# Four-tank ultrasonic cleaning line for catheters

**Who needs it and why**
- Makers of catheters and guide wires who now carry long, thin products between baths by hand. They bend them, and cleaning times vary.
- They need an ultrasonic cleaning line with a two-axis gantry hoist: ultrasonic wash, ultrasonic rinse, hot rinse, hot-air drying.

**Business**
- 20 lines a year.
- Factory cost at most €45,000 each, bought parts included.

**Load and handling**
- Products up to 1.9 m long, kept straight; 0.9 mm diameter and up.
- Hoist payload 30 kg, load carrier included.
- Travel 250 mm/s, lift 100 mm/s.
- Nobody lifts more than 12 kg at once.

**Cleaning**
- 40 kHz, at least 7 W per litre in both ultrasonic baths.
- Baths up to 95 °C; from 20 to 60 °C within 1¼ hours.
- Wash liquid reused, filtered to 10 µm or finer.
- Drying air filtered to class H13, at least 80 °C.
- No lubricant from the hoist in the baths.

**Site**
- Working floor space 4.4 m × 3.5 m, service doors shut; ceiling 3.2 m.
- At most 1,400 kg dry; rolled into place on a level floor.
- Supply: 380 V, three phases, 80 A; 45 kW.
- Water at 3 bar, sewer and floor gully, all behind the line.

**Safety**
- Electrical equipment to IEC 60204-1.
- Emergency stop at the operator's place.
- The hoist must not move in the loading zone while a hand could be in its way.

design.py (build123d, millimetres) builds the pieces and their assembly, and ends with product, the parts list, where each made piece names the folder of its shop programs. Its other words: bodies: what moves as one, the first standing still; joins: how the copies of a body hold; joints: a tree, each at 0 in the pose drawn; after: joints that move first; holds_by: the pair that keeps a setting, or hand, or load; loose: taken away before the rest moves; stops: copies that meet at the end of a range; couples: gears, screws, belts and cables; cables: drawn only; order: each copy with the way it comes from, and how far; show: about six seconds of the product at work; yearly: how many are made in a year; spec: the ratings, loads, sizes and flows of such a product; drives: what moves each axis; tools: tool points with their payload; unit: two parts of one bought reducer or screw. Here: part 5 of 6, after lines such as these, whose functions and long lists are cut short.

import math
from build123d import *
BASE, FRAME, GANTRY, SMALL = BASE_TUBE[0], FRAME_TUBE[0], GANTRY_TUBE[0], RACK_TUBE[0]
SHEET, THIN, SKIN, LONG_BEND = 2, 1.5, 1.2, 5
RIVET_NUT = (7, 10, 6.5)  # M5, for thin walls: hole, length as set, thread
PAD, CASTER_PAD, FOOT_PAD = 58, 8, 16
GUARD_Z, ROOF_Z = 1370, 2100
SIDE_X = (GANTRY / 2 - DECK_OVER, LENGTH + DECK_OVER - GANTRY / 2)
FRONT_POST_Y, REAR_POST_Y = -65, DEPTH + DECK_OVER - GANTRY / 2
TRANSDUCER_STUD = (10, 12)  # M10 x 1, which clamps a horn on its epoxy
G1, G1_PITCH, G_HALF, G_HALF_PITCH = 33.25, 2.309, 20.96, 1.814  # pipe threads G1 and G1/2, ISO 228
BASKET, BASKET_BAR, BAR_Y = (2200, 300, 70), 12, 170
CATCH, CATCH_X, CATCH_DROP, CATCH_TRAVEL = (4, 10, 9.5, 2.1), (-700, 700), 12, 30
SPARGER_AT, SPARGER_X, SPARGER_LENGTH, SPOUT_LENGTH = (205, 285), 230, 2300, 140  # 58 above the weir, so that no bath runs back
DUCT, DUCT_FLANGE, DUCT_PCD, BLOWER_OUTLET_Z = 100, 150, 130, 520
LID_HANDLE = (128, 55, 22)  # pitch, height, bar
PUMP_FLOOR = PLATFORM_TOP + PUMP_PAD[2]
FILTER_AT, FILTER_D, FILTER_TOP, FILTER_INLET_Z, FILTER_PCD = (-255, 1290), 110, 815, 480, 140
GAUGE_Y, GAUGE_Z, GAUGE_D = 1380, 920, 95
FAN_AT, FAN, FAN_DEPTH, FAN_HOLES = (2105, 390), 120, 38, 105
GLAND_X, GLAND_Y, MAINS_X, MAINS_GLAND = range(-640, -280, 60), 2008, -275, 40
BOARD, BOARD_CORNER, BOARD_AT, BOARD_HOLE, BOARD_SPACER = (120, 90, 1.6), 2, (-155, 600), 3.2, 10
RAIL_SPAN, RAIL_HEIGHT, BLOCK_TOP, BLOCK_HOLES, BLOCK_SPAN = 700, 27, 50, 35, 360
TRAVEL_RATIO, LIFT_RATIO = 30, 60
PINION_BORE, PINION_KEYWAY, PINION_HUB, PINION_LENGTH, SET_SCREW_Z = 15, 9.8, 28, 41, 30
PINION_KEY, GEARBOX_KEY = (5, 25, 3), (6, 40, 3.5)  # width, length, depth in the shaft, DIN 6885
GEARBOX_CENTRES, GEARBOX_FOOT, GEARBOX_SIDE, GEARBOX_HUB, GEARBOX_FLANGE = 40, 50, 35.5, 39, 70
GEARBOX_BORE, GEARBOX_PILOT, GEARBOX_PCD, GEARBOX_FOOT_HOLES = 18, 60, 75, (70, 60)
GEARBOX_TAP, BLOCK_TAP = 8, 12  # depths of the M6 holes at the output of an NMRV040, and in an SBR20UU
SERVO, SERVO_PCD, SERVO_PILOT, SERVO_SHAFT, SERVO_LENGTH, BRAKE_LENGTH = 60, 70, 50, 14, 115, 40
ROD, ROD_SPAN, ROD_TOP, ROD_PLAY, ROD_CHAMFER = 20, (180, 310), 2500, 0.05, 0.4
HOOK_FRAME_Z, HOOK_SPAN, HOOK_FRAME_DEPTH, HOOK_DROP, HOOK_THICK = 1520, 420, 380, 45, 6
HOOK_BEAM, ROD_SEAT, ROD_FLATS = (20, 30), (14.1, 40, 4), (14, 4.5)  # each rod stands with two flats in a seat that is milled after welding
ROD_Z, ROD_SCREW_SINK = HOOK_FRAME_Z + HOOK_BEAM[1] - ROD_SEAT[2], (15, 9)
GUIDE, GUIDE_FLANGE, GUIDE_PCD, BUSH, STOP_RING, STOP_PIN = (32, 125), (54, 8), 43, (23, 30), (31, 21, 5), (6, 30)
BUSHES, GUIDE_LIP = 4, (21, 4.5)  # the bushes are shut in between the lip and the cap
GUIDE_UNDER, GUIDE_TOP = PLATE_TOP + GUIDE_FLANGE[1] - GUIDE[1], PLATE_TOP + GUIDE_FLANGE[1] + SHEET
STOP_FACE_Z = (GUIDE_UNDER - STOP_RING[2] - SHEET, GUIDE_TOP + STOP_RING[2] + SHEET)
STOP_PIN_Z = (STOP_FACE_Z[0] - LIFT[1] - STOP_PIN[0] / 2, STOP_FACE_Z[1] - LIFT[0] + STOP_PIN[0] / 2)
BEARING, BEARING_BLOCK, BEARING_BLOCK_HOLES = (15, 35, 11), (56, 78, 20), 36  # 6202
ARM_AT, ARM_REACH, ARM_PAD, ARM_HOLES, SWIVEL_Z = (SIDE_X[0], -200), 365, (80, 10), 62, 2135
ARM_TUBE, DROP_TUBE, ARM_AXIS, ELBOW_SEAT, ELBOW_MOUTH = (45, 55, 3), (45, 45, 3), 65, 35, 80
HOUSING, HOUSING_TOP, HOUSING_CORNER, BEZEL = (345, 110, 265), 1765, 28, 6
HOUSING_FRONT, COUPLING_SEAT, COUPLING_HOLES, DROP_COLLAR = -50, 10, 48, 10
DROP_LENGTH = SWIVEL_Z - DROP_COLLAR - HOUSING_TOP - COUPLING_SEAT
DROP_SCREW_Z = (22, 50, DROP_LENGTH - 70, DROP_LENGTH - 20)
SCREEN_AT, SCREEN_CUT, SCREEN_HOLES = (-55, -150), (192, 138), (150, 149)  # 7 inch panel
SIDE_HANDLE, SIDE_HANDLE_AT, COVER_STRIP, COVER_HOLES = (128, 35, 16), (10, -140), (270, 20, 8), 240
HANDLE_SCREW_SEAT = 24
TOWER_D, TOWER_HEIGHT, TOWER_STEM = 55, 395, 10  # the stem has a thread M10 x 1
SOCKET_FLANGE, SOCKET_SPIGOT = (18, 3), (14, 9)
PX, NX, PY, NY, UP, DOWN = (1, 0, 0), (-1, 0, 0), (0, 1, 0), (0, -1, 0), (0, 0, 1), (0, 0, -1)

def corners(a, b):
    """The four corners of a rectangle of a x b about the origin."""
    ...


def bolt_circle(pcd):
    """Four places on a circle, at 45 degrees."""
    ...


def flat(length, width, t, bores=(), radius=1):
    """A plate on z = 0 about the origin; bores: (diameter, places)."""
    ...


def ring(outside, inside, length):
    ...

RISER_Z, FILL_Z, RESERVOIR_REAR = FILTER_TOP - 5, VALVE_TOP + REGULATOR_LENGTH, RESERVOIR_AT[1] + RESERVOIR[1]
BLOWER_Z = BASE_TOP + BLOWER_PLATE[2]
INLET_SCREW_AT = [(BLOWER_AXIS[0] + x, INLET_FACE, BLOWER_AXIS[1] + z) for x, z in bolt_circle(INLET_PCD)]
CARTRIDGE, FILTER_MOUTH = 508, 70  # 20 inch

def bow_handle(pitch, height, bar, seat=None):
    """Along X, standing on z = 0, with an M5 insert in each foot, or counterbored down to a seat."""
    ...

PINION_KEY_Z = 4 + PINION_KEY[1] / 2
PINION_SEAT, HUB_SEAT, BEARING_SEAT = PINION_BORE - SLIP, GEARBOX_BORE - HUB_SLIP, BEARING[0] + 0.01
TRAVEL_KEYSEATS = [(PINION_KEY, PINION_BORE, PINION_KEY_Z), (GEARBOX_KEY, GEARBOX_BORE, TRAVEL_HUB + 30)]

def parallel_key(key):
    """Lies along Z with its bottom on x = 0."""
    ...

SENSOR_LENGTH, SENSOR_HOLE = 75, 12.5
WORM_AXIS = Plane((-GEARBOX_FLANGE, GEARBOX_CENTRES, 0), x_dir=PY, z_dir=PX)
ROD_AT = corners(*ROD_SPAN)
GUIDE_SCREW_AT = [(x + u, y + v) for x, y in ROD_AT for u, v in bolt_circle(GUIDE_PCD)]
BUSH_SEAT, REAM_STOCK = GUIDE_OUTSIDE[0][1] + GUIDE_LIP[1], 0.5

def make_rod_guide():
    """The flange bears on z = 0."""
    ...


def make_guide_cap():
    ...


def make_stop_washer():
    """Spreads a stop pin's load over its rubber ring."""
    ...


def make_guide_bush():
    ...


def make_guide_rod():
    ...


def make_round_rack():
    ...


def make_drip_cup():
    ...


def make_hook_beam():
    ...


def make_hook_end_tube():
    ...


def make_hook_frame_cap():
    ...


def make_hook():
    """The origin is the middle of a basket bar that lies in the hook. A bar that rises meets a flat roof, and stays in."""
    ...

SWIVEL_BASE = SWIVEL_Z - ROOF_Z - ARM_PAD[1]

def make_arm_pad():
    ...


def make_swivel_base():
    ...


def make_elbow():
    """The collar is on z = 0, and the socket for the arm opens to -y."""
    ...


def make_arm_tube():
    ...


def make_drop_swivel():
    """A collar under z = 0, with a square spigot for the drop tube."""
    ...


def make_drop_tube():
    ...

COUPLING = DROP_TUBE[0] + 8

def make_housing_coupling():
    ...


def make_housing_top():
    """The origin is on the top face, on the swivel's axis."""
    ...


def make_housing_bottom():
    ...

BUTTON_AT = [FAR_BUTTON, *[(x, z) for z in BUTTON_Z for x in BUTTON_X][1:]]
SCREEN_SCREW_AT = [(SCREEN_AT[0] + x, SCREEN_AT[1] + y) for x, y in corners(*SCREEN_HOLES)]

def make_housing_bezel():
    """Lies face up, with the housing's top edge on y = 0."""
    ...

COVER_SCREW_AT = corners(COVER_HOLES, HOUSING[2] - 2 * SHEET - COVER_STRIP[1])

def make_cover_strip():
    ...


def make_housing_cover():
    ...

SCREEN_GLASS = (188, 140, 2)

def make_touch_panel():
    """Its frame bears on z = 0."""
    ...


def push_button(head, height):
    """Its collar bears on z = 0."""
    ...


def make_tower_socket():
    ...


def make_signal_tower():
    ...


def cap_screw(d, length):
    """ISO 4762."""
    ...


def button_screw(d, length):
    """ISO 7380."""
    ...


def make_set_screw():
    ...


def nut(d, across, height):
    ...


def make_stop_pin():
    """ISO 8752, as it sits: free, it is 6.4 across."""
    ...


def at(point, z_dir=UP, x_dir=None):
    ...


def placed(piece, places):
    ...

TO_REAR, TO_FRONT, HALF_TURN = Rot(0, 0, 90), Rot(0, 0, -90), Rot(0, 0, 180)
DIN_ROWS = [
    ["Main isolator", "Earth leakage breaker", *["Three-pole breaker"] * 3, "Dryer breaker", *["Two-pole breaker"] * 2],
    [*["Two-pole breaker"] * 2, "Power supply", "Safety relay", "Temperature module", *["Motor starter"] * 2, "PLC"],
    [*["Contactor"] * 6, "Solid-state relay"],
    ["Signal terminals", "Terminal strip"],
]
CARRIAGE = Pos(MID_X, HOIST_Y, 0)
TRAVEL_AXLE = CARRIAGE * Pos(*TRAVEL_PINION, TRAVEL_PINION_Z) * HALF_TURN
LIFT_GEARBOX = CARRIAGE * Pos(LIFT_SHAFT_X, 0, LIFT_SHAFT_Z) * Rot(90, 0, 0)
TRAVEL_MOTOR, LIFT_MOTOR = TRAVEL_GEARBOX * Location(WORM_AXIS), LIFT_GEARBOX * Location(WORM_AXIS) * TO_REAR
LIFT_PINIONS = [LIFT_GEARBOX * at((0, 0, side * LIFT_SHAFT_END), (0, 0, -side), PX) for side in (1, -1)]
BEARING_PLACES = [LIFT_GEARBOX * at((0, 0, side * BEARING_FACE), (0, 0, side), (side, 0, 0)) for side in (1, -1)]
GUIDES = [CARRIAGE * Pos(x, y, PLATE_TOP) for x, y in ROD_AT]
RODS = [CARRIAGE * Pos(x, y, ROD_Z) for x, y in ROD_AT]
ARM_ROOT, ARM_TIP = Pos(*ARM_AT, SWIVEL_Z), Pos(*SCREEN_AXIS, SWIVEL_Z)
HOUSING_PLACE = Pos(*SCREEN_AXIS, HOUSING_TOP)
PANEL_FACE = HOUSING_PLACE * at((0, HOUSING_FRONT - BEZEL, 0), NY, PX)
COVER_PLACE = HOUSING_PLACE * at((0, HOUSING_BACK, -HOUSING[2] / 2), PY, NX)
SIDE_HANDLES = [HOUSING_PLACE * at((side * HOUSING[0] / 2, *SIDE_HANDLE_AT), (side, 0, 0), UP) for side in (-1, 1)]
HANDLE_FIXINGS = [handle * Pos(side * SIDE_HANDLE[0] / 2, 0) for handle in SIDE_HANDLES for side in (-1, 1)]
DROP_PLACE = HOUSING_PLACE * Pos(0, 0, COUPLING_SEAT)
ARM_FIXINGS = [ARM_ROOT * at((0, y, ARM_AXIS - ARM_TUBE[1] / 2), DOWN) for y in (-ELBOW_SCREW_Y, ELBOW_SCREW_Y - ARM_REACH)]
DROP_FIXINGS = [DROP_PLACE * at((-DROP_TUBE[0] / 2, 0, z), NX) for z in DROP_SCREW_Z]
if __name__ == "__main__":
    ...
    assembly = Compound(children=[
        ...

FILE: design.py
        *placed(ring(BEARING[1], 21.6, BEARING[2]), [place * Pos(0, 0, -BEARING[2]) for place in BEARING_PLACES]),  # Bearing outer ring
        *placed(ring(21.4, BEARING[0], BEARING[2]), [place * Pos(0, 0, -BEARING[2]) for place in BEARING_PLACES]),  # Bearing inner ring
        *placed(parallel_key(GEARBOX_KEY), [axle * Pos(GEARBOX_BORE / 2 - GEARBOX_KEY[2], 0, z) for axle, z in ((TRAVEL_AXLE, TRAVEL_KEYSEATS[1][2]), (LIFT_GEARBOX, 0))]),  # Gearbox key
        *placed(parallel_key(PINION_KEY), [axle * Pos(PINION_BORE / 2 - PINION_KEY[2], 0, PINION_KEY_Z) for axle in (TRAVEL_AXLE, *LIFT_PINIONS)]),  # Pinion key
        *placed(make_set_screw(), [axle * at((-PINION_SEAT / 2 - 6, 0, SET_SCREW_Z), NX) for axle in (TRAVEL_AXLE, *LIFT_PINIONS)]),  # Set screw
        *placed(cap_screw(5, 16), [motor * at((x, y, -7), DOWN) for motor in (TRAVEL_MOTOR, LIFT_MOTOR) for x, y in bolt_circle(SERVO_PCD)]),  # Motor screw
        # Rods and hooks
        *placed(make_rod_guide(), GUIDES),  # Rod guide
        *placed(make_guide_bush(), [guide * Pos(0, 0, BUSH_SEAT + k * BUSH[1]) for guide in GUIDES for k in range(BUSHES)]),  # Guide bush
        *placed(make_guide_cap(), [guide * Pos(0, 0, GUIDE_FLANGE[1]) for guide in GUIDES]),  # Guide cap
        *placed(cap_screw(5, 20), [CARRIAGE * Pos(x, y, GUIDE_TOP) for x, y in GUIDE_SCREW_AT]),  # Guide screw
        *placed(ring(*STOP_RING), [CARRIAGE * Pos(x, y, z) for x, y in ROD_AT[:2] for z in (GUIDE_UNDER - STOP_RING[2], GUIDE_TOP)]),  # Stop ring
        *placed(make_stop_washer(), [CARRIAGE * Pos(x, y, z) for x, y in ROD_AT[:2] for z in (STOP_FACE_Z[0], STOP_FACE_Z[1] - SHEET)]),  # Stop washer
        *placed(make_round_rack(), RODS[:2]),  # Round rack
        *placed(make_guide_rod(), RODS[2:]),  # Guide rod
        *placed(make_stop_pin(), [rod * at((0, -STOP_PIN[1] / 2, z - ROD_Z), PY, NX) for rod in RODS[:2] for z in STOP_PIN_Z]),  # Stop pin
        *placed(make_drip_cup(), [rod * Pos(0, 0, ROD_SEAT[2]) for rod in RODS[:2]]),  # Drip cup
        *placed(make_hook_beam(), [CARRIAGE * Pos(0, side * ROD_SPAN[1] / 2, HOOK_FRAME_Z) for side in (-1, 1)]),  # Hook beam
        *placed(make_hook_end_tube(), [CARRIAGE * Pos(side * HOOK_SPAN / 2, 0, HOOK_FRAME_Z) * TO_REAR for side in (-1, 1)]),  # Hook end tube
        *placed(make_hook_frame_cap(), [CARRIAGE * at((x, y, HOOK_FRAME_Z + SMALL / 2), (0, y, 0), PX) for x, y in corners(HOOK_SPAN, HOOK_FRAME_DEPTH - 2 * SHEET)]),  # Hook frame cap
        *placed(make_hook(), [CARRIAGE * at((x - HOOK_THICK / 2, y, HOOK_FRAME_Z - HOOK_DROP), PX, PY) for x, y in corners(HOOK_SPAN, 2 * BAR_Y)]),  # Hook
        *placed(cap_screw(8, 30), [CARRIAGE * at((x, y, HOOK_FRAME_Z + ROD_SCREW_SINK[1]), DOWN) for x, y in ROD_AT]),  # Rod screw
        # Pendant and signal tower
        Pos(*ARM_AT, ROOF_Z) * make_arm_pad(),  # Arm pad-1
        ARM_ROOT * make_swivel_base(),  # Swivel base-1
        *placed(button_screw(6, 16), [ARM_ROOT * Pos(x, y, 7 - SWIVEL_BASE) for x, y in corners(ARM_HOLES, ARM_HOLES)]),  # Swivel screw
        ARM_ROOT * make_elbow(),  # Root elbow-1
        ARM_ROOT * Pos(0, -ARM_REACH / 2, ARM_AXIS - ARM_TUBE[1] / 2) * TO_REAR * make_arm_tube(),  # Arm tube-1
        ARM_TIP * HALF_TURN * make_elbow(),  # Outer elbow-1
        *placed(button_screw(5, 16), [place * Pos(0, 0, 5) for place in ARM_FIXINGS]),  # Elbow screw
        ARM_TIP * make_drop_swivel(),  # Drop swivel-1
        DROP_PLACE * make_drop_tube(),  # Drop tube-1
        HOUSING_PLACE * make_housing_coupling(),  # Housing coupling-1
        *placed(button_screw(5, 12), [place * Pos(0, 0, wall) for place, wall in zip(DROP_FIXINGS, [(COUPLING - DROP_TUBE[0]) / 2] * 2 + [0] * 2)]),  # Drop screw
        HOUSING_PLACE * make_housing_top(),  # Housing top-1
        HOUSING_PLACE * Pos(0, 0, -HOUSING[2]) * make_housing_bottom(),  # Housing bottom-1
        PANEL_FACE * Pos(0, 0, -BEZEL) * make_housing_bezel(),  # Housing bezel-1
        *placed(make_cover_strip(), [COVER_PLACE * Pos(0, y, -COVER_STRIP[2]) for _, y in COVER_SCREW_AT[:2]]),  # Cover strip
        COVER_PLACE * make_housing_cover(),  # Housing cover-1
        *placed(button_screw(5, 10), [COVER_PLACE * Pos(x, y, SHEET) for x, y in COVER_SCREW_AT]),  # Housing cover screw
        *placed(bow_handle(*SIDE_HANDLE, HANDLE_SCREW_SEAT), SIDE_HANDLES),  # Side handle
        *placed(cap_screw(5, 35), [place * Pos(0, 0, HANDLE_SCREW_SEAT) for place in HANDLE_FIXINGS]),  # Handle screw
        *placed(nut(5, 8, 4.7), [place * at((0, 0, -SHEET), DOWN) for place in HANDLE_FIXINGS]),  # Handle nut
        *placed(button_screw(5, 10), [HOUSING_PLACE * at((x, y, -SHEET), DOWN) for x, y in corners(COUPLING_HOLES, COUPLING_HOLES)]),  # Housing screw
        PANEL_FACE * Pos(SCREEN_AT) * make_touch_panel(),  # Touch panel-1
        PANEL_FACE * Pos(*SCREEN_AT, 2) * flat(*SCREEN_GLASS),  # Screen glass-1
        *placed(button_screw(3, 10), [PANEL_FACE * at((x, y, -BEZEL), DOWN) for x, y in SCREEN_SCREW_AT]),  # Screen screw
        *placed(push_button(34, 16), [PANEL_FACE * Pos(BUTTON_AT[0]), PANEL_FACE * Pos(BUTTON_AT[3])]),  # Green button
        PANEL_FACE * Pos(BUTTON_AT[1]) * push_button(36, 24),  # Emergency stop-1
        PANEL_FACE * Pos(BUTTON_AT[2]) * push_button(29, 14),  # Red button-1
        *placed(nut(22, 27, 4), [PANEL_FACE * at((x, y, -BEZEL), DOWN) for x, y in BUTTON_AT]),  # Button nut
        Pos(SIDE_X[0], FRONT_POST_Y, ROOF_Z) * make_tower_socket(),  # Tower socket-1
        Pos(SIDE_X[0], FRONT_POST_Y, ROOF_Z) * make_signal_tower(),  # Signal tower-1
    ])


# ---------------------------------------------------------------- what the pieces are

STAINLESS, ALUMINIUM, PALE = "stainless steel 304", "aluminium 6061-T6", "#f0efe8 paint"


def made(names, material=STAINLESS, finish="stainless steel"):
    return {name: {"folder": name.lower().replace(" ", "_").replace("-", "_"), "material": material, "finish": finish} for name in names.split(", ")}


def bought(what, finish, material, grams, threads=()):
    return {"bought": what, "finish": finish, "material": material, "grams": grams, **({"threads": list(threads)} if threads else {})}


def standard(size, names):
    return {name: {"bought": size, "finish": "stainless steel"} for name in names.split(", ")}


def thread(male, d, pitch, starts, way, length):
    return [{"male": male, "d": d, "pitch": pitch, "from": list(Vector(p)), "to": list(Vector(p) + Vector(way) * length)} for p in starts]


ORIGIN = [(0, 0, 0)]
CASTER = "swivel caster, 75 mm polyurethane wheel, 250 kg"
TRAVEL_REDUCER, LIFT_REDUCER = [f"worm gearbox NMRV040, {ratio}:1, hollow output 18, with lip seals" for ratio in (TRAVEL_RATIO, LIFT_RATIO)]
TRAVEL_SERVO = "AC servo motor 400 W, 1.27 N m, 3000 rpm, with absolute encoder"
LIFT_SERVO = TRAVEL_SERVO + " and spring brake 1.3 N m"
ROOT_SWIVEL, OUTER_SWIVEL = [f"support arm {kind} with friction swivel (torque hinge 15 N m) and stop" for kind in ("base elbow", "drop elbow")]
FAN_UNIT, FILTER_UNIT, GAUGE_UNIT = "axial fan 120 x 38, 24 V 6 W, with a clip-on G3 filter mat", "sanitary filter housing 20 inch with weld ends and 5 um stainless mesh cartridge", "pressure gauge 100 mm, 0 to 4 bar"
VALVE_UNIT, OUTLET_UNIT = "three-piece ball valve 25 with weld ends, friction seats and lever", "snap-in louvred outlet 125 x 125 with a G3 filter mat, IP54"
AIR_FILTER_UNIT = "air filter box with a clamped HEPA H13 cell 305 x 305 x 150 and a G4 pad"
HINGE_UNIT, LOCK_UNIT, SCREEN_UNIT = "weld-on lift-off hinge 80 mm", "quarter-turn cam lock with friction detent", "touch panel 7 inch, 24 V 8 W, metal frame"
GEARBOX_THREADS = (
    thread(False, 5, 0.8, [WORM_AXIS.from_local_coords(p) for p in bolt_circle(SERVO_PCD)], PX, 12)
    + thread(False, 6, 1, [(x, y, -GEARBOX_SIDE) for x, y in bolt_circle(GEARBOX_PCD)], UP, GEARBOX_TAP)
    + thread(False, 6, 1, [(x, -GEARBOX_FOOT, z) for x, z in corners(*GEARBOX_FOOT_HOLES)], PY, 15))
BUTTON_THREAD, SENSOR_THREAD = thread(True, 22, 1.5, ORIGIN, DOWN, 16), thread(True, G_HALF, G_HALF_PITCH, ORIGIN, DOWN, 14)
RING_NUT = bought("thin nut M22x1.5", "stainless steel", STAINLESS, 8, thread(False, 22, 1.5, ORIGIN, UP, 4))

PIECES = {
    **made("Base long tube, Base end tube, Base cross tube, Platform bearer, Blower bearer, Platform sheet, Caster pad, Foot pad"),
    **made("Frame post, Top long rail, Top cross rail, Waist rail, Stand leg, Box leg, Tank bearer, Bay strip, End strip"),
    **made("Front panel, Rear panel, Intake panel, Left front panel, Left rear panel, Right panel, Upper panel, Long cable tray, Cross cable tray"),
    **made("Blue fascia", "aluminium 5052-H32", "#34347a paint"),
    **made("Weir deck, Weir lid, Deck end, Deck edge, Deck divider, Shelf tube, Shelf end arm, Shelf cap, Shelf arm, Shelf sheet"),
    **made("Front post, Middle post, Rear post, Side rail, Guard rail, Roof front beam, Roof rear beam, Roof left beam, Roof right beam, Rail beam"),
    **made("Conduit stay, Riser conduit, Roof conduit, Gantry strip, Gantry guard, Beam tray, Beam tray end, Tray hanger, Trough end"),
    **made("Sonic tank shell, Wet tank shell, Dryer shell, Heater end, Spout end, Weir end, Dryer end, Weir box, Weir floor, Heater boss, Sensor boss, Basket rest, Basket guide"),
    **made("Cover pad, Transducer cover, Dryer plenum, Plenum end, Duct ring, Plenum stub, Dryer drain, Air orifice"),
    **made("Transducer plate, Basket tray, Basket hanger, Basket bar, Cassette, Cassette lid, Corner cap", "stainless steel 316"),
    **made("Sparger, Sparger cap, Sparger stay, Drain stub, Spill pipe, Drain header, Spill header, Water header, Header cap, Service pipe, Fill elbow"),
    **made("Fill spout, Spill outlet, Reservoir drain, Overflow pipe, Return pipe, Feed pipe, Wall sleeve, Filter riser, Pump pipe, Blower plate, Pump pad, Filter pad"),
    **made("Reservoir shell, Reservoir front, Reservoir rear, Reservoir rim, Reservoir leg, Reservoir pad, Reservoir lid, Lid rib"),
    **made("Stand upright, Stand top tube, Stand side tube, Stand cross tube, Stand shelf, Stand top sheet"),
    **made("Cabinet leg, Cabinet long tube, Cabinet end tube, Cabinet floor, Cabinet wrap, Cabinet roof, Cabinet lintel, Cabinet jamb, Cable duct, Cabinet door, Backplate spacer"),
    **made("Backplate", "mild steel S235", "zinc steel"),
    **made("Interlock board", "FR4", "green plastic"),
    **made("Rack seat, Drip tray, Chain trough, Sensor bracket, Chain arm, Travel shaft, Lift shaft, Travel guard, Lift guard"),
    **made("Guard wall, Guard cheek, Guard side, Stop washer, Drip cup"),
    **made("Round rack, Guide rod, Guide cap, Hook beam, Hook end tube, Hook frame cap, Hook, Arm pad, Tower socket"),
    **made("Carriage plate, Bearing block, Rod guide, Buffer post", ALUMINIUM, "aluminium"),
    **made("Travel pinion, Lift pinion", "phosphor bronze", "bronze"),
    **made("Arm tube, Drop tube", "aluminium 6063-T6", "aluminium"),
    **made("Housing top, Housing bottom, Cover strip, Housing cover", "aluminium 5052-H32", PALE),
    **made("Housing bezel", ALUMINIUM, PALE),
    **standard("ISO7380 M3x6", "Board screw"),
    **standard("ISO7380 M3x10", "Screen screw"),
    **standard("ISO7380 M4x8 with nylon patch", "Switchgear screw"),
    **standard("ISO7380 M4x16", "Fan screw"),
    **standard("ISO7380 M5x8", "Panel screw"),
    **standard("ISO7380 M5x10", "Lid screw, Housing cover screw"),
    **standard("ISO7380 M5x10 with thread lock", "Track screw, Housing screw, Air filter screw"),
    **standard("ISO7380 M5x12", "Box screw"),
    **standard("ISO7380 M5x12 with nylon patch", "Bracket screw, Chain screw, Duct screw, Drop screw"),
    **standard("ISO7380 M5x16 with thread lock", "Elbow screw"),
    **standard("ISO7380 M6x10 with thread lock", "Caster screw, Cover screw"),
    **standard("ISO7380 M6x12", "Earth screw"),
    **standard("ISO7380 M6x12 with thread lock", "Foot screw, Backplate screw"),
    **standard("ISO7380 M6x16 with thread lock", "Shaft screw, Swivel screw"),
    **standard("ISO4762 M5x16 with thread lock", "Motor screw"),
    **standard("ISO4762 M5x20 with thread lock", "Guide screw"),
    **standard("ISO4762 M5x30 with thread lock", "Rack screw"),
    **standard("ISO4762 M5x35 with thread lock", "Handle screw"),
    **standard("ISO4762 M6x20 with thread lock", "Block screw, Gearbox screw"),
    **standard("ISO4762 M6x25 with thread lock", "Drive screw"),
    **standard("ISO4762 M8x30 with thread lock", "Rod screw"),
    **standard("ISO7089 M5", "Rack washer"),
    **standard("ISO7089 M6", "Gearbox washer"),
    **standard("ISO4032 M5", "Handle nut"),
    **standard("ISO4026 M5x6 with thread lock", "Set screw"),
    **standard("ISO4032 M16", "Foot nut"),
    **standard("ISO4035 M12x1", "Switch nut"),
    **standard("ISO4032 M6", "Earth nut"),
    **standard("STUD M6x16", "Earth stud"),
    **standard("BEARING 6202", "Bearing outer ring, Bearing inner ring"),  # stainless, 2RS
    "Stop pin": bought("slotted spring pin ISO 8752, 6 x 30", "stainless steel", "stainless steel 420", 4),
    "Rivet nut": bought("flush rivet nut M5", "stainless steel", STAINLESS, 2, thread(False, 5, 0.8, [(0, 0, -RIVET_NUT[1])], UP, RIVET_NUT[2])),
    "Earth lug": bought("serrated ring terminal M6", "zinc steel", "copper", 3),
    "Heater gasket": bought("flat seal 33.5 x 42 x 2, EPDM", "black rubber", "rubber EPDM", 1),
    "Sensor gasket": bought("flat seal 21.2 x 27 x 2, EPDM", "black rubber", "rubber EPDM", 1),
    "Shaft washer": bought("large washer ISO 7094, 6.6 x 24 x 2", "stainless steel", STAINLESS, 7),
    "Gearbox key": bought("parallel key DIN 6885 A 6 x 6 x 40", "stainless steel", "stainless steel 316", 11),
    "Pinion key": bought("parallel key DIN 6885 A 5 x 5 x 25", "stainless steel", "stainless steel 316", 5),
    "Lock nut": RING_NUT,
    "Button nut": RING_NUT,
    "Caster fork": bought(CASTER, "stainless steel", STAINLESS, 380),
    "Caster wheel": bought(CASTER, "#dc1414 plastic", "PA6", 150),
    "Levelling foot": bought("levelling foot M16 x 100, base 60", "stainless steel", STAINLESS, 400, thread(True, 16, 2, [(0, 0, 26)], UP, 99)),
    "Transducer": bought("ultrasonic transducer 40 kHz 50 W, for stud and bonding", "aluminium", ALUMINIUM, 300, thread(False, TRANSDUCER_STUD[0], 1, ORIGIN, DOWN, TRANSDUCER_STUD[1] + 3)),
    "Transducer stud": bought("threaded weld stud 10 x 1, 12 long", "stainless steel", STAINLESS, 7, thread(True, TRANSDUCER_STUD[0], 1, ORIGIN, UP, TRANSDUCER_STUD[1])),
    "Catch stud": bought("truss-head solid pin 4 x 10, DIN 674", "stainless steel", "stainless steel 316", 2),
    "Cassette mesh": bought("woven wire mesh, 0.8 aperture, 0.25 wire, strip 112 x 2140", "stainless steel", "stainless steel 316", 200),
    "Immersion heater": bought("immersion heater G1, 220 V 4000 W, with thermostat, thermal fuse and cable gland", "stainless steel", STAINLESS, 850, thread(True, G1, G1_PITCH, ORIGIN, DOWN, 16)),
    "Float switch": bought("side-mounted float switch G1/2, 24 V", "stainless steel", STAINLESS, 130, SENSOR_THREAD),
    "Temperature probe": bought("Pt100 temperature sensor G1/2", "stainless steel", STAINLESS, 120, SENSOR_THREAD),
    "Lagging": bought("foil-faced mineral wool board, 20 mm", "aluminium", "mineral wool", 1100),
    "Drain valve": bought("motorised three-piece ball valve 25 with weld ends, 24 V 5 W", "stainless steel", STAINLESS, 700),
    "Fill valve": bought("motorised three-piece ball valve 20 with weld ends, 24 V 5 W, shuts without power", "stainless steel", STAINLESS, 640),
    "Flow regulator": bought("constant-flow regulator 15 l/min with check valve, weld ends 20", "stainless steel", STAINLESS, 130),
    "Reservoir valve": bought(VALVE_UNIT, "stainless steel", STAINLESS, 260),
    "Valve lever": bought(VALVE_UNIT, "stainless steel", STAINLESS, 140),
    "Clamp union": bought("tri-clamp union 16 to 20 with weld ends", "stainless steel", STAINLESS, 220),
    "Blower": bought("centrifugal blower 380 V 370 W, 1000 Pa", "grey paint", "aluminium A380", 12000, thread(False, 5, 0.8, [(x, y, BLOWER_OUTLET_Z - BLOWER_Z) for x, y in bolt_circle(DUCT_PCD)], DOWN, 8)
                     + thread(False, 5, 0.8, INLET_SCREW_AT, NY, 12)),
    "Air filter box": bought(AIR_FILTER_UNIT, "aluminium", "aluminium 5052-H32", 2200),
    "Air filter": bought(AIR_FILTER_UNIT, "white plastic", "glass fibre", 2000),
    "Duct heater": bought("duct heater 380 V 3000 W with airflow switch, thermostat and thermal fuse", "stainless steel", STAINLESS, 3000),
    "Pump": bought("stainless centrifugal pump 380 V 370 W with weld-end unions", "stainless steel", STAINLESS, 7500),
    "Filter housing": bought(FILTER_UNIT, "stainless steel", STAINLESS, 4000, thread(False, 13, 1.337, [(0, GAUGE_Y - FILTER_AT[1], RISER_Z + 25 - PUMP_FLOOR)], DOWN, 9)
                             + thread(False, FILTER_MOUTH, 2, [(0, 0, FILTER_TOP + 4 - PUMP_FLOOR)], DOWN, 18)),
    "Filter cap": bought(FILTER_UNIT, "stainless steel", STAINLESS, 700, thread(True, FILTER_MOUTH, 2, ORIGIN, DOWN, 18)),
    "Filter cartridge": bought(FILTER_UNIT, "stainless steel", "stainless steel 316", 900),
    "Gauge": bought(GAUGE_UNIT, "stainless steel", STAINLESS, 450, thread(True, 13, 1.337, ORIGIN, DOWN, 8)),
    "Gauge dial": bought(GAUGE_UNIT, "white paint", ALUMINIUM, 20),
    "Port plug": bought("push-in sealing plug 16, for a hole of 13.5", "black rubber", "rubber EPDM", 3),
    "Lid handle": bought("bow handle 128, M5", "black plastic", "PA6-GF30", 90, thread(False, 5, 0.8, [(-LID_HANDLE[0] / 2, 0), (LID_HANDLE[0] / 2, 0)], UP, 12)),
    "Side handle": bought("low bow handle 128, counterbored for M5", PALE, ALUMINIUM, 90),
    "Stand cap": bought("ribbed plug for square tube 30 x 30", "black plastic", "LDPE", 3),
    "Generator": bought("ultrasonic generator 40 kHz, 220 V 1800 W, with remote start", "#ececec paint", "steel DC01", 10000),
    "Hinge pin half": bought(HINGE_UNIT, "stainless steel", STAINLESS, 55),
    "Hinge cap half": bought(HINGE_UNIT, "stainless steel", STAINLESS, 40),
    "Lock body": bought(LOCK_UNIT, "chrome", "zinc", 40, thread(True, 22, 1.5, ORIGIN, UP, 10)),
    "Lock cam": bought(LOCK_UNIT, "chrome", "zinc", 40),
    "Door seal": bought("self-adhesive EPDM foam seal 14 x 8, as a closed frame", "black rubber", "foam", 45),
    "Duct seal": bought("split cable entry seal for an opening of 96 x 46, EPDM", "black rubber", "rubber EPDM", 110),
    "DIN rail": bought("DIN rail 35 x 7.5, 440 long", "zinc steel", "steel DC01", 150),
    "Wire duct": bought("slotted wire duct 40 x 30, 440 long", "grey plastic", "PVC", 100),
    "Servo amplifier": bought("servo amplifier 220 V 400 W, 8 A peak, with safe torque off", "dark grey plastic", "PC-ABS V0", 900),
    "Main isolator": bought("isolator switch 3-pole 400 V 80 A with extension shaft, DIN rail clip", "light grey plastic", "PA6 V0", 360),
    "Isolator handle": bought("snap-in door handle for an isolator, for a padlock", "#d81e1e plastic", "PA6 V0", 70),
    "Earth leakage breaker": bought("residual current circuit breaker with overcurrent trip, 4-pole 80 A 30 mA, DIN rail clip", "light grey plastic", "PA6 V0", 420),
    "Three-pole breaker": bought("circuit breaker 3-pole C32, DIN rail clip", "light grey plastic", "PA6 V0", 340),
    "Dryer breaker": bought("circuit breaker 3-pole C16, DIN rail clip", "light grey plastic", "PA6 V0", 340),
    "Two-pole breaker": bought("circuit breaker 2-pole C16, DIN rail clip", "light grey plastic", "PA6 V0", 230),
    "Power supply": bought("power supply 220 V to 24 V 10 A, DIN rail clip", "aluminium", ALUMINIUM, 900),
    "Safety relay": bought("two-channel safety relay 24 V, DIN rail clip", "yellow plastic", "PA6 V0", 200),
    "Temperature module": bought("temperature module for 6 Pt100, 24 V, DIN rail clip", "dark grey plastic", "PC-ABS V0", 200),
    "PLC": bought("PLC controller 24 V, 32 in 24 out, two pulse axes, DIN rail clip", "dark grey plastic", "PC-ABS V0", 650),
    "Contactor": bought("contactor 3-pole 32 A, coil 24 V, DIN rail clip", "dark grey plastic", "PA6 V0", 400),
    "Solid-state relay": bought("solid-state relay 3-phase 25 A with heat sink, DIN rail clip", "black plastic", "PA6 V0", 550),
    "Motor starter": bought("motor starter 380 V 2.4 A with overload trip and fuses, DIN rail clip", "dark grey plastic", "PA6 V0", 220),
    "Terminal strip": bought("37 power terminal blocks with earth terminals, DIN rail clip", "grey plastic", "PA6 V0", 700),
    "Signal terminals": bought("30 three-deck terminal blocks, 90 ways, DIN rail clip", "grey plastic", "PA6 V0", 500),
    "Board spacer": bought("hexagon spacer M3 x 10, male and female", "brass", "brass C360", 2, thread(True, 3, 0.5, ORIGIN, DOWN, 5) + thread(False, 3, 0.5, [(0, 0, BOARD_SPACER)], DOWN, 7)),
    "Fan frame": bought(FAN_UNIT, "black plastic", "PBT-GF30", 180, thread(False, 4, 0.7, corners(FAN_HOLES, FAN_HOLES), UP, 14)),
    "Fan rotor": bought(FAN_UNIT, "black plastic", "PBT-GF30", 70),
    "Fan filter": bought(FAN_UNIT, "black plastic", "ABS V0", 20),
    "Fan mat": bought(FAN_UNIT, "white plastic", "felt", 3),
    "Outlet filter": bought(OUTLET_UNIT, "light grey plastic", "ABS V0", 130),
    "Outlet mat": bought(OUTLET_UNIT, "white plastic", "felt", 3),
    "Fan guard": bought("finger guard 120", "dark grey plastic", "ABS", 20),
    "Cable gland": bought("cable gland M25x1.5", "grey plastic", "PA6", 20, thread(True, 25, 1.5, ORIGIN, DOWN, 8)),
    "Mains gland": bought("cable gland M40x1.5", "grey plastic", "PA6", 50, thread(True, MAINS_GLAND, 1.5, ORIGIN, DOWN, 12)),
    "Gland nut": bought("lock nut for a cable gland, M40x1.5", "grey plastic", "PA6", 5, thread(False, MAINS_GLAND, 1.5, ORIGIN, UP, 5)),
    "Grommet": bought("cable grommet 16", "black rubber", "rubber EPDM", 2),
    "Edge bush": bought("push-in rubber cable bush 27", "black rubber", "rubber EPDM", 1),
    "Beam bush": bought("push-in rubber cable bush 20", "black rubber", "rubber EPDM", 1),
    "Junction box": bought("junction box IP65 with cable glands, terminals and keyed sockets", "light grey plastic", "PC V0", 300),
    "Rail": bought("supported shaft rail SBR20, hard chromed", "chrome", "hardened shaft steel", 8500),
    "Rail block": bought("linear ball bearing block SBR20UU with wipers", "aluminium", ALUMINIUM, 200, thread(False, 6, 1, [(x, y, BLOCK_TOP) for x, y in corners(BLOCK_HOLES, BLOCK_HOLES)], DOWN, BLOCK_TAP)),
    "Travel rack": bought("gear rack module 2, 20 x 20, drilled, 2262 long", "stainless steel", STAINLESS, 6300),
    "Chain end": bought("end bracket of energy chain 25 x 38, R75, sold with 1.4 m of links", "black plastic", "PA6", 45),
    "Buffer": bought("rubber buffer 25 x 15, M6", "black rubber", "rubber NR", 20, thread(True, 6, 1, ORIGIN, DOWN, 10)),
    "Limit switch": bought("inductive proximity sensor M12, 24 V, 4 mm", "chrome", "brass C360", 35, thread(True, 12, 1, ORIGIN, UP, SENSOR_LENGTH - 5)),
    "Travel gearbox": bought(TRAVEL_REDUCER, "aluminium", "aluminium A380", 1500, GEARBOX_THREADS),
    "Travel worm wheel": bought(TRAVEL_REDUCER, "steel", "phosphor bronze", 550),
    "Travel worm": bought(TRAVEL_REDUCER, "steel", "case-hardening steel 16MnCr5", 250),
    "Lift gearbox": bought(LIFT_REDUCER, "aluminium", "aluminium A380", 1500, GEARBOX_THREADS),
    "Lift worm wheel": bought(LIFT_REDUCER, "steel", "phosphor bronze", 550),
    "Lift worm": bought(LIFT_REDUCER, "steel", "case-hardening steel 16MnCr5", 250),
    "Travel motor": bought(TRAVEL_SERVO, "aluminium", ALUMINIUM, 950),
    "Travel rotor": bought(TRAVEL_SERVO, "steel", "steel C45", 350),
    "Lift motor": bought(LIFT_SERVO, "aluminium", ALUMINIUM, 1400),
    "Lift rotor": bought(LIFT_SERVO, "steel", "steel C45", 350),
    "Guide bush": bought("dry polymer sleeve bush 20 x 23 x 30", "#e6d98a plastic", "acetal (POM)", 4),
    "Stop ring": bought("rubber buffer washer 21 x 31 x 5", "black rubber", "rubber NBR", 3),
    "Swivel base": bought(ROOT_SWIVEL, "light grey paint", "aluminium A380", 260),
    "Root elbow": bought(ROOT_SWIVEL, PALE, "aluminium A380", 520),
    "Outer elbow": bought(OUTER_SWIVEL, PALE, "aluminium A380", 520),
    "Drop swivel": bought(OUTER_SWIVEL, "light grey paint", "aluminium A380", 240, thread(False, 5, 0.8, [(DROP_TUBE[2] + 0.1 - DROP_TUBE[0] / 2, 0, z - DROP_LENGTH - DROP_COLLAR) for z in DROP_SCREW_Z[2:]], PX, 10.4)),
    "Housing coupling": bought("support arm coupling 45 x 45", PALE, "aluminium A380", 210, thread(False, 5, 0.8, corners(COUPLING_HOLES, COUPLING_HOLES), UP, 9)),
    "Touch panel": bought(SCREEN_UNIT, "white paint", ALUMINIUM, 600, thread(False, 3, 0.5, corners(*SCREEN_HOLES), UP, 5)),
    "Screen glass": bought(SCREEN_UNIT, "#484848 plastic", "glass", 100),
    "Green button": bought("lit push button 22 mm, 24 V", "#5fe01e plastic", "PC", 40, BUTTON_THREAD),
    "Red button": bought("push button 22 mm, 24 V", "#d81e1e plastic", "PC", 35, BUTTON_THREAD),
    "Emergency stop": bought("emergency stop button 22 mm, two break contacts", "#d02828 plastic", "PC", 55, BUTTON_THREAD),
    "Signal tower": bought("LED signal tower 24 V 5 W", "aluminium", "PC", 450, thread(True, TOWER_STEM, 1, [(0, 0, SOCKET_FLANGE[1])], DOWN, 10)),
}
PIECES["Foot pad"]["threads"] = thread(False, 16, 2, ORIGIN, UP, FOOT_PAD)


def copies(name, *numbers):
    return [f"{name}-{k}" for k in numbers]


def span(name, first, last=None):
    """Copies first to last, or 1 to first."""
    return copies(name, *(range(first, last + 1) if last else range(1, first + 1)))


def ones(names):
    return [f"{name}-1" for name in names.split(", ")]


def lot(name, size, k):
    """The k-th lot of that size, counted from 1."""
    return span(name, size * (k - 1) + 1, size * k)


# ---------------------------------------------------------------- joins

def each_to(first, second, kind="weld"):
    return [[a, b, kind] for a in first for b in second]


def paired(first, second, kind="weld"):
    return [[a, b, kind] for a, b in zip(first, second, strict=True)]


def twice(names):
    return [name for name in names for _ in range(2)]


SHELLS = span("Sonic tank shell", 2) + ones("Wet tank shell, Dryer shell")
RIGHT_ENDS, LEFT_ENDS = span("Heater end", 3) + ["Dryer end-1"], ones("Spout end") + span("Weir end", 2) + ["Dryer end-2"]
HEADER_COPIES, HEADER_PIPES = ones("Drain header, Spill header, Water header"), ["Service pipe-1", "Spill outlet-1", "Service pipe-2"]
DECK_ENDS, RESERVOIR_PIPES = ones("Weir deck, Deck end"), ones("Reservoir drain, Overflow pipe")
SIDE_BEAMS, CROSS_BEAMS = ones("Roof left beam, Roof right beam"), ones("Roof front beam, Roof rear beam")
RESERVOIR_ENDS, HOUSING_HALVES = ones("Reservoir front, Reservoir rear"), ones("Housing top, Housing bottom")
DIN_NAMES = [name for row in DIN_ROWS for name in row]
DIN_COPIES = [f"{name}-{DIN_NAMES[:k + 1].count(name)}" for k, name in enumerate(DIN_NAMES)]

# All seams are TIG welded, then pickled with paste and brushed
JOINS = [
    *each_to(span("Base long tube", 2), span("Base end tube", 2) + span("Base cross tube", 4)),
    *each_to(span("Platform bearer", 7), ones("Base end tube, Base cross tube")),
    *each_to(span("Blower bearer", 2), span("Base cross tube", 3, 4) + ones("Blower plate")),
    *each_to(ones("Platform sheet"), span("Base long tube", 2) + ones("Base end tube, Pump pad, Filter pad") + span("Platform bearer", 7)),
    *each_to(span("Caster pad", 3), ["Base long tube-1"]),
    *each_to(span("Caster pad", 4, 6), ["Base long tube-2"]),
    *each_to(span("Caster pad", 7, 8), ["Base cross tube-3"]),
    *paired(span("Foot pad", 6), twice(span("Base cross tube", 2, 4))),
    *each_to(span("Frame post", 5), ["Base long tube-1", "Top long rail-1"]),
    *each_to(span("Frame post", 6, 10), ["Base long tube-2", "Top long rail-2"]),
    *each_to(["Frame post-11"], ["Base cross tube-1", "Top cross rail-1"]),
    *each_to(["Frame post-12"], ["Base end tube-2", "Top cross rail-2"]),
    *each_to(span("Top long rail", 2), span("Top cross rail", 2)),
    *paired(twice(span("Waist rail", 4)), copies("Frame post", 1, 2, 2, 3, 3, 4, 4, 5)),
    *paired(twice(span("Upper panel", 4)), copies("Frame post", 1, 2, 2, 3, 3, 4, 4, 5)),
    *paired(span("Blue fascia", 4), span("Upper panel", 4), "glue"),
    *each_to(span("Stand leg", 4), ["Base cross tube-2", "Tank bearer-1"]),
    *each_to(span("Box leg", 4), ["Base cross tube-4", "Tank bearer-2"]),
    *each_to(copies("Bay strip", 1, 3, 5, 7), ["Base long tube-1"]),
    *paired(copies("Bay strip", 2, 4, 6, 8), span("Waist rail", 4)),
    *paired(span("Bay strip", 9, 16), ["Base long tube-2", "Top long rail-2"] * 4),
    *paired(span("End strip", 8), ["Base cross tube-1", "Top cross rail-1"] * 2 + ["Base end tube-2", "Top cross rail-2"] * 2),
    *each_to(ones("Long cable tray"), span("Base cross tube", 2, 4)),
    *each_to(ones("Cross cable tray"), span("Box leg", 2, 4)),
    # Tanks and pipes
    *paired(SHELLS * 2, RIGHT_ENDS + LEFT_ENDS),

    *each_to(SHELLS, span("Tank bearer", 2), "rests"),  # held at its rim, a tank slides on its bearers as it warms
    *paired(twice(SHELLS), span("Basket rest", 8)),
    *paired(span("Basket guide", 8), [end for pair in zip(RIGHT_ENDS, LEFT_ENDS) for end in pair]),
    *paired(LEFT_ENDS[:3] * 3, span("Weir box", 3) + span("Weir floor", 3) + span("Sparger", 3)),
    *paired(span("Weir box", 3) + span("Sparger", 3), span("Weir floor", 3) + span("Sparger cap", 3)),
    *paired(span("Sparger stay", 6), twice(SHELLS[:3])),
    *paired(twice(span("Sparger", 3)), span("Sparger stay", 6), "rests"),  # fast in the end wall alone, a cold pipe slides in a hot tank's saddles
    *paired(span("Weir floor", 3), ones("Return pipe") + span("Spill pipe", 2)),
    *[join for k in (1, 2, 3) for join in each_to(lot("Heater boss", 3, k), [f"Heater end-{k}"])],
    *paired(span("Sensor boss", 10), span("Heater end", 3) + RIGHT_ENDS + ["Dryer end-2"] + ["Reservoir rear-1"] * 2),
    *[join for k in (1, 2) for join in each_to([SHELLS[k - 1]], lot("Cover pad", 4, k) + lot("Transducer plate", 3, k))],
    *[join for k in range(1, 7) for join in each_to(lot("Transducer stud", 12, k), [f"Transducer plate-{k}"])],
    *[join for k in range(1, 7) for join in each_to(lot("Transducer", 12, k), [f"Transducer plate-{k}"], "glue")],  # epoxy under each horn
    *paired(span("Lagging", 8), twice(SHELLS), "glue"),
    *each_to(ones("Dryer plenum"), ones("Dryer shell, Duct ring") + span("Plenum end", 2)),
    *each_to(span("Plenum end", 2), ones("Dryer shell")),
    *paired((span("Drain stub", 3) + ones("Plenum stub")) * 2, SHELLS[:3] + ones("Dryer plenum") + span("Drain valve", 4)),
    *paired(span("Drain valve", 4), ["Drain header-1"] * 3 + ones("Dryer drain")),
    *each_to(span("Spill pipe", 2), ones("Spill header")),
    *paired(span("Fill valve", 3) * 2, ["Water header-1"] * 3 + span("Flow regulator", 3)),
    *paired(span("Fill elbow", 3) * 2, span("Flow regulator", 3) + ones("Fill spout") + span("Sparger", 2, 3)),
    ["Fill spout-1", "Spout end-1", "weld"],
    *paired(span("Header cap", 6), twice(HEADER_COPIES)),
    *paired(HEADER_PIPES + RESERVOIR_PIPES, HEADER_COPIES + ones("Reservoir valve, Reservoir rear")),
    *each_to(HEADER_PIPES + RESERVOIR_PIPES + ones("Dryer drain"), ["Base long tube-2"]),
    *each_to(ones("Feed pipe"), ones("Sparger, Wall sleeve, Clamp union")),
    *each_to(ones("Filter riser"), ones("Clamp union, Filter housing")),
    *each_to(ones("Pump pipe"), ones("Pump, Filter housing")),
    *paired(ones("Return pipe, Pump, Reservoir valve"), ones("Reservoir shell, Reservoir rear, Reservoir rear")),
    # Baskets
    *paired(span("Basket hanger", 6), twice(span("Basket tray", 3))),
    *[join for k in (1, 2, 3) for join in each_to(lot("Basket bar", 2, k), lot("Basket hanger", 2, k))],
    *paired(span("Cassette mesh", 12), [f"{name}-{k}" for k in range(1, 7) for name in ("Cassette", "Cassette lid")]),
    *paired(span("Catch stud", 24), twice(twice(span("Cassette", 6)))),
    *paired(span("Corner cap", 24), twice(twice(span("Cassette", 6)))),
    *paired(span("Cassette", 6) + span("Cassette lid", 6), twice(span("Basket tray", 3)) + span("Cassette", 6), "rests"),
    # Deck, shelf and gantry
    *paired(DECK_ENDS, span("Top cross rail", 2)),
    *each_to(DECK_ENDS[:1], LEFT_ENDS + span("Weir box", 3)),
    *each_to(DECK_ENDS[1:], RIGHT_ENDS),
    *each_to(DECK_ENDS, span("Deck edge", 2) + span("Deck divider", 3)),
    *each_to(span("Weir lid", 3), DECK_ENDS[:1], "rests"),
    *paired(span("Deck edge", 2) * 2, span("Top long rail", 2) + [SHELLS[0], SHELLS[3]]),
    *paired(span("Deck divider", 3) * 2, SHELLS[:3] + SHELLS[1:]),
    *paired(span("Shelf end arm", 2) + span("Shelf arm", 3), copies("Frame post", 1, 5, 2, 3, 4)),
    *each_to(span("Shelf end arm", 2) + span("Shelf arm", 3) + span("Shelf sheet", 2), ones("Shelf tube")),
    *paired(span("Shelf cap", 2), span("Shelf end arm", 2)),
    *paired(span("Shelf sheet", 2) * 2, span("Shelf end arm", 2) + copies("Shelf arm", 1, 3)),
    *paired(span("Front post", 2) * 4, span("Shelf sheet", 2) + span("Side rail", 2) + SIDE_BEAMS + ["Guard rail-1"] * 2),
    *paired(span("Middle post", 2) * 2, span("Side rail", 2) + SIDE_BEAMS),
    *paired(span("Rear post", 2) * 4, DECK_ENDS + span("Side rail", 2) + SIDE_BEAMS + ["Roof rear beam-1"] * 2),
    *paired(span("Side rail", 2), DECK_ENDS),
    *each_to(CROSS_BEAMS, SIDE_BEAMS + span("Rail beam", 2)),
    *paired(ones("Rack seat, Drip tray, Chain trough, Roof conduit"), ["Rail beam-1", "Rail beam-1", "Rail beam-2", "Roof rear beam-1"]),
    *each_to(ones("Trough end"), ones("Chain trough")),
    *paired(span("Beam tray end", 2), span("Beam tray", 2)),
    *[join for k in (1, 2) for join in each_to(lot("Tray hanger", 5, k), [f"Beam tray-{k}", f"Rail beam-{k}"])],
    *paired(span("Gantry strip", 8), ["Side rail-1", "Roof left beam-1"] * 2 + ["Side rail-2", "Roof right beam-1"] * 2),
    *each_to(ones("Arm pad, Tower socket"), ones("Roof left beam")),
    *paired(ones("Conduit stay, Riser conduit, Riser conduit"), ["Frame post-6", "Conduit stay-1", "Weir deck-1"]),
    # Platform
    *each_to(RESERVOIR_ENDS, ones("Reservoir shell, Reservoir rim")),
    *each_to(ones("Reservoir shell"), ones("Reservoir rim") + span("Reservoir pad", 4)),
    *paired(span("Reservoir leg", 4), span("Reservoir pad", 4)),
    *each_to(span("Reservoir leg", 4) + span("Stand upright", 4) + span("Cabinet leg", 4), ones("Platform sheet")),
    *each_to(span("Lid rib", 2), ones("Reservoir lid")),
    ["Reservoir lid-1", "Reservoir rim-1", "rests"],
    ["Port plug-1", "Reservoir front-1", "press"],
    *paired(span("Stand upright", 4), span("Stand top tube", 2) * 2),
    *paired(span("Stand cap", 4), span("Stand top tube", 2) * 2, "press"),
    *paired(twice(span("Stand side tube", 4)), copies("Stand upright", 1, 3, 2, 4) * 2),
    *paired(twice(span("Stand cross tube", 4)), span("Stand upright", 4) * 2),
    *each_to(span("Stand cross tube", 5, 6) + ones("Stand top sheet"), span("Stand top tube", 2)),
    *paired(span("Stand cross tube", 4), twice(span("Stand shelf", 2))),
    *paired(span("Generator", 2), span("Stand shelf", 2), "rests"),
    *paired(span("Cabinet leg", 4), span("Cabinet long tube", 2) * 2),
    *each_to(span("Cabinet long tube", 2), span("Cabinet end tube", 2) + ones("Cabinet floor")),
    *each_to(ones("Cabinet floor, Cabinet roof, Cable duct") + span("Backplate spacer", 4) + span("Hinge pin half", 2), ones("Cabinet wrap")),
    *each_to(span("Cabinet lintel", 2) + span("Cabinet jamb", 2), ones("Cabinet wrap")),
    *paired(span("Cabinet lintel", 2), ones("Cabinet floor, Cabinet roof")),
    ["Door seal-1", "Cabinet door-1", "glue"],
    ["Duct seal-1", "Cable duct-1", "press"],
    ["Outlet filter-1", "Cabinet wrap-1", "snap"],
    *each_to(span("Hinge cap half", 2), ones("Cabinet door")),
    *paired(DIN_COPIES, [f"DIN rail-{k}" for k, row in enumerate(DIN_ROWS, 1) for _ in row], "snap"),
    *paired(span("Edge bush", 5), twice(ones("Riser conduit")) + ones("Arm pad") + twice(ones("Roof conduit")), "press"),
    ["Beam bush-1", "Roof rear beam-1", "press"],
    ["Isolator handle-1", "Cabinet door-1", "snap"],
    *paired(span("Earth stud", 3), ones("Cabinet wrap, Cabinet wrap, Cabinet door"), "press"),
    *paired(span("Rivet nut", 14), twice(span("Box leg", 4) + ones("Chain trough, Arm tube, Drop tube")), "crimp"),
    *paired(span("Grommet", 4), ["Left rear panel-1"] * 2 + span("Transducer cover", 2), "snap"),
    # Hoist and pendant
    *[join for k in (1, 2, 3, 4) for join in each_to(lot("Guide bush", BUSHES, k), [f"Rod guide-{k}"], "press")],
    *paired(span("Stop ring", 4), [f"{name}-{k}" for k in (1, 2) for name in ("Rod guide", "Guide cap")], "glue"),
    *paired(span("Stop washer", 4), span("Stop ring", 4), "glue"),
    *paired(span("Stop pin", 4), twice(span("Round rack", 2)), "press"),
    *paired(span("Drip cup", 2), span("Round rack", 2), "glue"),
    *paired(span("Bearing outer ring", 2), span("Bearing block", 2), "press"),
    *each_to(span("Bearing inner ring", 2), ones("Lift shaft"), "press"),
    *paired(span("Guard cheek", 2) + span("Guard side", 2) + ones("Guard wall"), span("Lift guard", 2) * 2 + ones("Travel guard")),
    *each_to(span("Hook beam", 2), span("Hook end tube", 2)),
    *paired(span("Hook frame cap", 4) + span("Hook", 4), twice(span("Hook end tube", 2)) * 2),
    *each_to(HOUSING_HALVES, ones("Housing bezel")),
    *paired(ones("Housing top") + span("Cover strip", 2), ones("Housing bottom, Housing bottom, Housing top")),
    *paired(ones("Screen glass, Gauge dial"), ones("Touch panel, Gauge"), "glue"),
]


# ---------------------------------------------------------------- order of assembly

def put(names, way=UP, travel=200):
    return {"put": list(names), "from": list(way), "travel": travel}


def move(names, *path):
    return {"put": list(names), "path": [list(step) for step in path]}


def group(name, first, *steps):
    return {"group": name, "steps": [{"put": list(first)}, *steps]}


def tank_group(k):
    plates = range(3 * k - 2, 3 * k + 1) if k <= 2 else ()
    steps = [step for n in plates for step in (group(f"plate {n}", [f"Transducer plate-{n}"], put(lot("Transducer stud", 12, n), DOWN)), put([f"@plate {n}"], DOWN))]
    steps += [put([RIGHT_ENDS[k - 1]], PX), put([LEFT_ENDS[k - 1]], NX), put(lot("Basket rest", 2, k) + lot("Basket guide", 2, k), UP, 400)]
    if k <= 3:
        steps += [put([f"Drain stub-{k}"], DOWN)]
        steps += [put(lot("Heater boss", 3, k) + copies("Sensor boss", k, k + 3), PX), put([f"Sparger-{k}"], NX, SPARGER_LENGTH)]
        steps += [move(lot("Sparger stay", 2, k), (0, 0, -25), (0, -60, 0), (0, 0, 200))]  # set up against the pipe, so that both carry it
        steps += [put([f"Sparger cap-{k}"], UP, 400), put([f"Weir box-{k}"], NX), put([f"Weir floor-{k}"], NX)]
    else:
        steps += [put(["Sensor boss-7"], PX), put(["Sensor boss-8"], NX)]
        steps += [group("plenum", ones("Dryer plenum"), put(ones("Duct ring")), put(["Plenum end-1"], NX), put(["Plenum end-2"], PX), put(ones("Plenum stub"), DOWN)), put(["@plenum"], DOWN)]
    if k == 1:
        steps += [put(ones("Fill spout"), NX)]
    if k in (2, 3):
        steps += [put([f"Spill pipe-{k - 1}"], DOWN)]
    if k <= 2:
        steps += [put(lot("Cover pad", 4, k), DOWN), put(lot("Transducer", 36, k), DOWN), put([f"Transducer cover-{k}"], DOWN),
                  put(lot("Cover screw", 4, k), DOWN), put([f"Grommet-{k + 2}"], NX, 30)]
    steps += [put([f"Lagging-{2 * k - 1}"], NY), put([f"Lagging-{2 * k}"], PY)]
    return group(f"tank {k}", [SHELLS[k - 1]], *steps)


def cassette_steps(k):
    """The k-th cassette is welded, shut, and set into its tray from the front."""
    studs, (floor, top) = lot("Catch stud", 4, k), lot("Cassette mesh", 2, k)
    return [
        group(f"cassette {k}", [f"Cassette-{k}"], put([floor]), put(lot("Corner cap", 4, k), DOWN), move(studs[:2], (0, 15, 0), (0, 0, 40)), move(studs[2:], (0, -15, 0), (0, 0, 40)),
              group(f"cassette lid {k}", [f"Cassette lid-{k}"], put([top])), move([f"@cassette lid {k}"], (-CATCH_TRAVEL, 0, 0), (0, 0, 40))),
        move([f"@cassette {k}"], (0, 0, 80), (0, -400, 0)),
    ]


def basket_group(k):
    return group(f"basket {k}", [f"Basket tray-{k}"], put(lot("Basket hanger", 2, k), PY, 400), put(lot("Basket bar", 2, k), PX, 1400), *cassette_steps(2 * k), *cassette_steps(2 * k - 1))


def shaft_end(k, way):
    """Bearing, key, pinion and set screw on one end of the lift shaft."""
    return [
        group(f"bearing {k}", [f"Bearing block-{k}"], put([f"Bearing outer ring-{k}", f"Bearing inner ring-{k}"], way, 40)),
        put([f"@bearing {k}"], way, 100), put([f"Pinion key-{k + 1}"], PX, 40), put([f"Lift pinion-{k}"], way, 60), put([f"Set screw-{k + 1}"], NX, 30),
    ]


ORDER = [
    # Base and lower frame
    {"put": ["Base long tube-1"]}, put(span("Base end tube", 2) + span("Base cross tube", 4)), put(["Base long tube-2"], PY),
    put(span("Platform bearer", 7) + span("Blower bearer", 2)), put(span("Caster pad", 8) + span("Foot pad", 6), DOWN, 60),
    put(ones("Platform sheet, Blower plate, Long cable tray")), put(HEADER_PIPES + ones("Dryer drain"), DOWN, 700),
    put(span("Frame post", 12) + span("Stand leg", 4) + span("Box leg", 4)), put(span("Waist rail", 4), NY), put(ones("Cross cable tray"), PX, 150),
    put(span("Top long rail", 2) + span("Tank bearer", 2), UP, 500), put(["Top cross rail-2"]),
    put(span("Bay strip", 8), NY), put(span("Bay strip", 9, 16), PY), put(span("End strip", 5, 8), PX), put(span("Upper panel", 4), NY),
    # Pipes and tanks
    *[group(f"header {k}", [name], put([f"Header cap-{2 * k - 1}"], NY), put([f"Header cap-{2 * k}"], PY)) for k, name in enumerate(HEADER_COPIES, 1)],
    *[put([f"@header {k}"], UP, 600) for k in (1, 2, 3)], put(span("Drain valve", 4) + span("Fill valve", 3), UP, 600), put(span("Flow regulator", 3), UP, 600),
    *[step for k in (1, 2, 3, 4) for step in (tank_group(k), put([f"@tank {k}"], UP, 600))],
    put(span("Fill elbow", 3) + ones("Feed pipe"), UP, 500), move(ones("Return pipe"), (0, 0, -360), (-500, 0, 0)), put(["Top cross rail-1"]),
    move(span("End strip", 4)[::2], (0, 0, 10), (-150, 0, 0)), put(copies("End strip", 2, 4), NX, 150),
    # Deck, shelf and gantry
    put(span("Deck divider", 3) + span("Deck edge", 2)), put(DECK_ENDS),
    put(span("Shelf end arm", 2) + span("Shelf arm", 3), NY), put(span("Shelf cap", 2), PY, 50), put(ones("Shelf tube"), NY), put(["Shelf sheet-1"], NY, 400), put(["Shelf sheet-2"], NY, 400),
    put(span("Front post", 2) + span("Rear post", 2)), put(span("Side rail", 2), UP, 800), put(span("Middle post", 2)), put(ones("Guard rail"), NY),
    group("roof", ones("Roof rear beam"), put(SIDE_BEAMS + span("Rail beam", 2), NY), put(ones("Roof front beam"), NY), put(ones("Rack seat, Chain trough, Arm pad, Tower socket")),
          put(ones("Trough end"), NY), put(ones("Drip tray"), DOWN),
          *[step for k in (1, 2) for step in (
              group(f"beam tray {k}", [f"Beam tray-{k}"], put(lot("Tray hanger", 5, k)), put([f"Beam tray end-{k}"], NY)), put([f"@beam tray {k}"], DOWN))],
          put(ones("Roof conduit"), PY)),
    put(["@roof"]), put(span("Gantry strip", 4), NX), put(span("Gantry strip", 5, 8), PX), put(ones("Conduit stay"), PY), put(ones("Riser conduit"), PY),
    # Platform
    # The left panels stay on, as pipes and cables pass them; what lies behind them is reached from the front and the rear
    put(ones("Left front panel, Left rear panel"), NX, 900), put(span("Panel screw", 33, 40), NX), put(ones("Wall sleeve"), NX), put(ones("Pump pad, Filter pad")),
    group("reservoir", ones("Reservoir shell"), put(RESERVOIR_ENDS[:1], NY), put(RESERVOIR_ENDS[1:], PY), put(ones("Reservoir rim")),
          put(span("Reservoir pad", 4), DOWN), put(span("Reservoir leg", 4), DOWN), put(span("Sensor boss", 9, 10) + ones("Reservoir valve, Valve lever"), PY)),
    put(RESERVOIR_PIPES, DOWN, 600), put(["@reservoir"], NX, 700),
    put(span("Cabinet leg", 4)), put(span("Cabinet long tube", 2)), put(span("Cabinet end tube", 2)),
    group("cabinet", ones("Cabinet wrap"), put(span("Earth stud", 2), PX), put(span("Backplate spacer", 4), PY, 300), put(ones("Cabinet floor"), DOWN), put(ones("Cabinet roof")),
          put(span("Cabinet lintel", 2), PY), put(span("Cabinet jamb", 2), PY), put(ones("Cable duct"), PX)),
    put(["@cabinet"], NX, 850),
    put(span("Sensor gasket", 9, 10), PY, 40), put(span("Float switch", 4, 5), PY, 110),
    put(ones("Pump, Filter housing"), UP, 900), put(span("Foot screw", 5, 12), UP, 30), put(ones("Pump pipe, Filter riser"), UP, 600), put(ones("Clamp union")),
    group("generator stand", ["Stand top tube-1"], put(span("Stand cross tube", 5, 6), PY), put(["Stand top tube-2"], PY), put(span("Stand upright", 4), DOWN),
          put(span("Stand side tube", 4), DOWN, 400), put(span("Stand cross tube", 4), DOWN, 400), put(span("Stand shelf", 2), NX, 600), put(ones("Stand top sheet")),
          put(span("Stand cap", 2), NX, 30), put(span("Stand cap", 3, 4), PX, 30)),
    put(["@generator stand"], NX, 600),
    # Casters and feet
    put(span("Caster fork", 8) + span("Caster wheel", 8) + span("Foot nut", 6), DOWN), put(span("Caster screw", 32) + span("Levelling foot", 6), DOWN),
    # Fittings of the tanks
    put(span("Grommet", 2) + ["Sensor gasket-8"], NX, 30), put(span("Heater gasket", 9) + span("Sensor gasket", 7) + span("Rivet nut", 8), PX, 50),
    put(span("Immersion heater", 9) + span("Float switch", 3) + span("Temperature probe", 4), PX, 650), put(["Temperature probe-5"], NX, 110),
    move(ones("Blower"), (0, 0, 50), (0, 700, 0)), put(span("Foot screw", 4), UP, 30), put(ones("Air orifice"), PY, 450), put(ones("Duct heater"), PY, 450),
    *[move(copies("Duct screw", k, k + 2), (0, 0, rise), (0, run, 0)) for k, rise, run in ((1, 30, -2100), (2, 30, 450), (5, -30, -2100), (6, -30, 450))],
    put(ones("Air filter box"), PY, 300), put(span("Air filter screw", 4), PY, 300), put(ones("Air filter"), PY, 300),
    put(span("Junction box", 4) + ones("Duct seal"), PX, 100), put(span("Box screw", 8), PX, 50),
    put(ones("Filter cartridge"), UP, 700), put(ones("Filter cap")), put(ones("Gauge, Gauge dial")), put(ones("Port plug"), NY, 50), put(span("Generator", 2), NX, 500),
    group("lid", ones("Reservoir lid"), put(span("Lid rib", 2), DOWN), put(ones("Lid handle")), put(span("Lid screw", 2), DOWN)), put(["@lid"]),
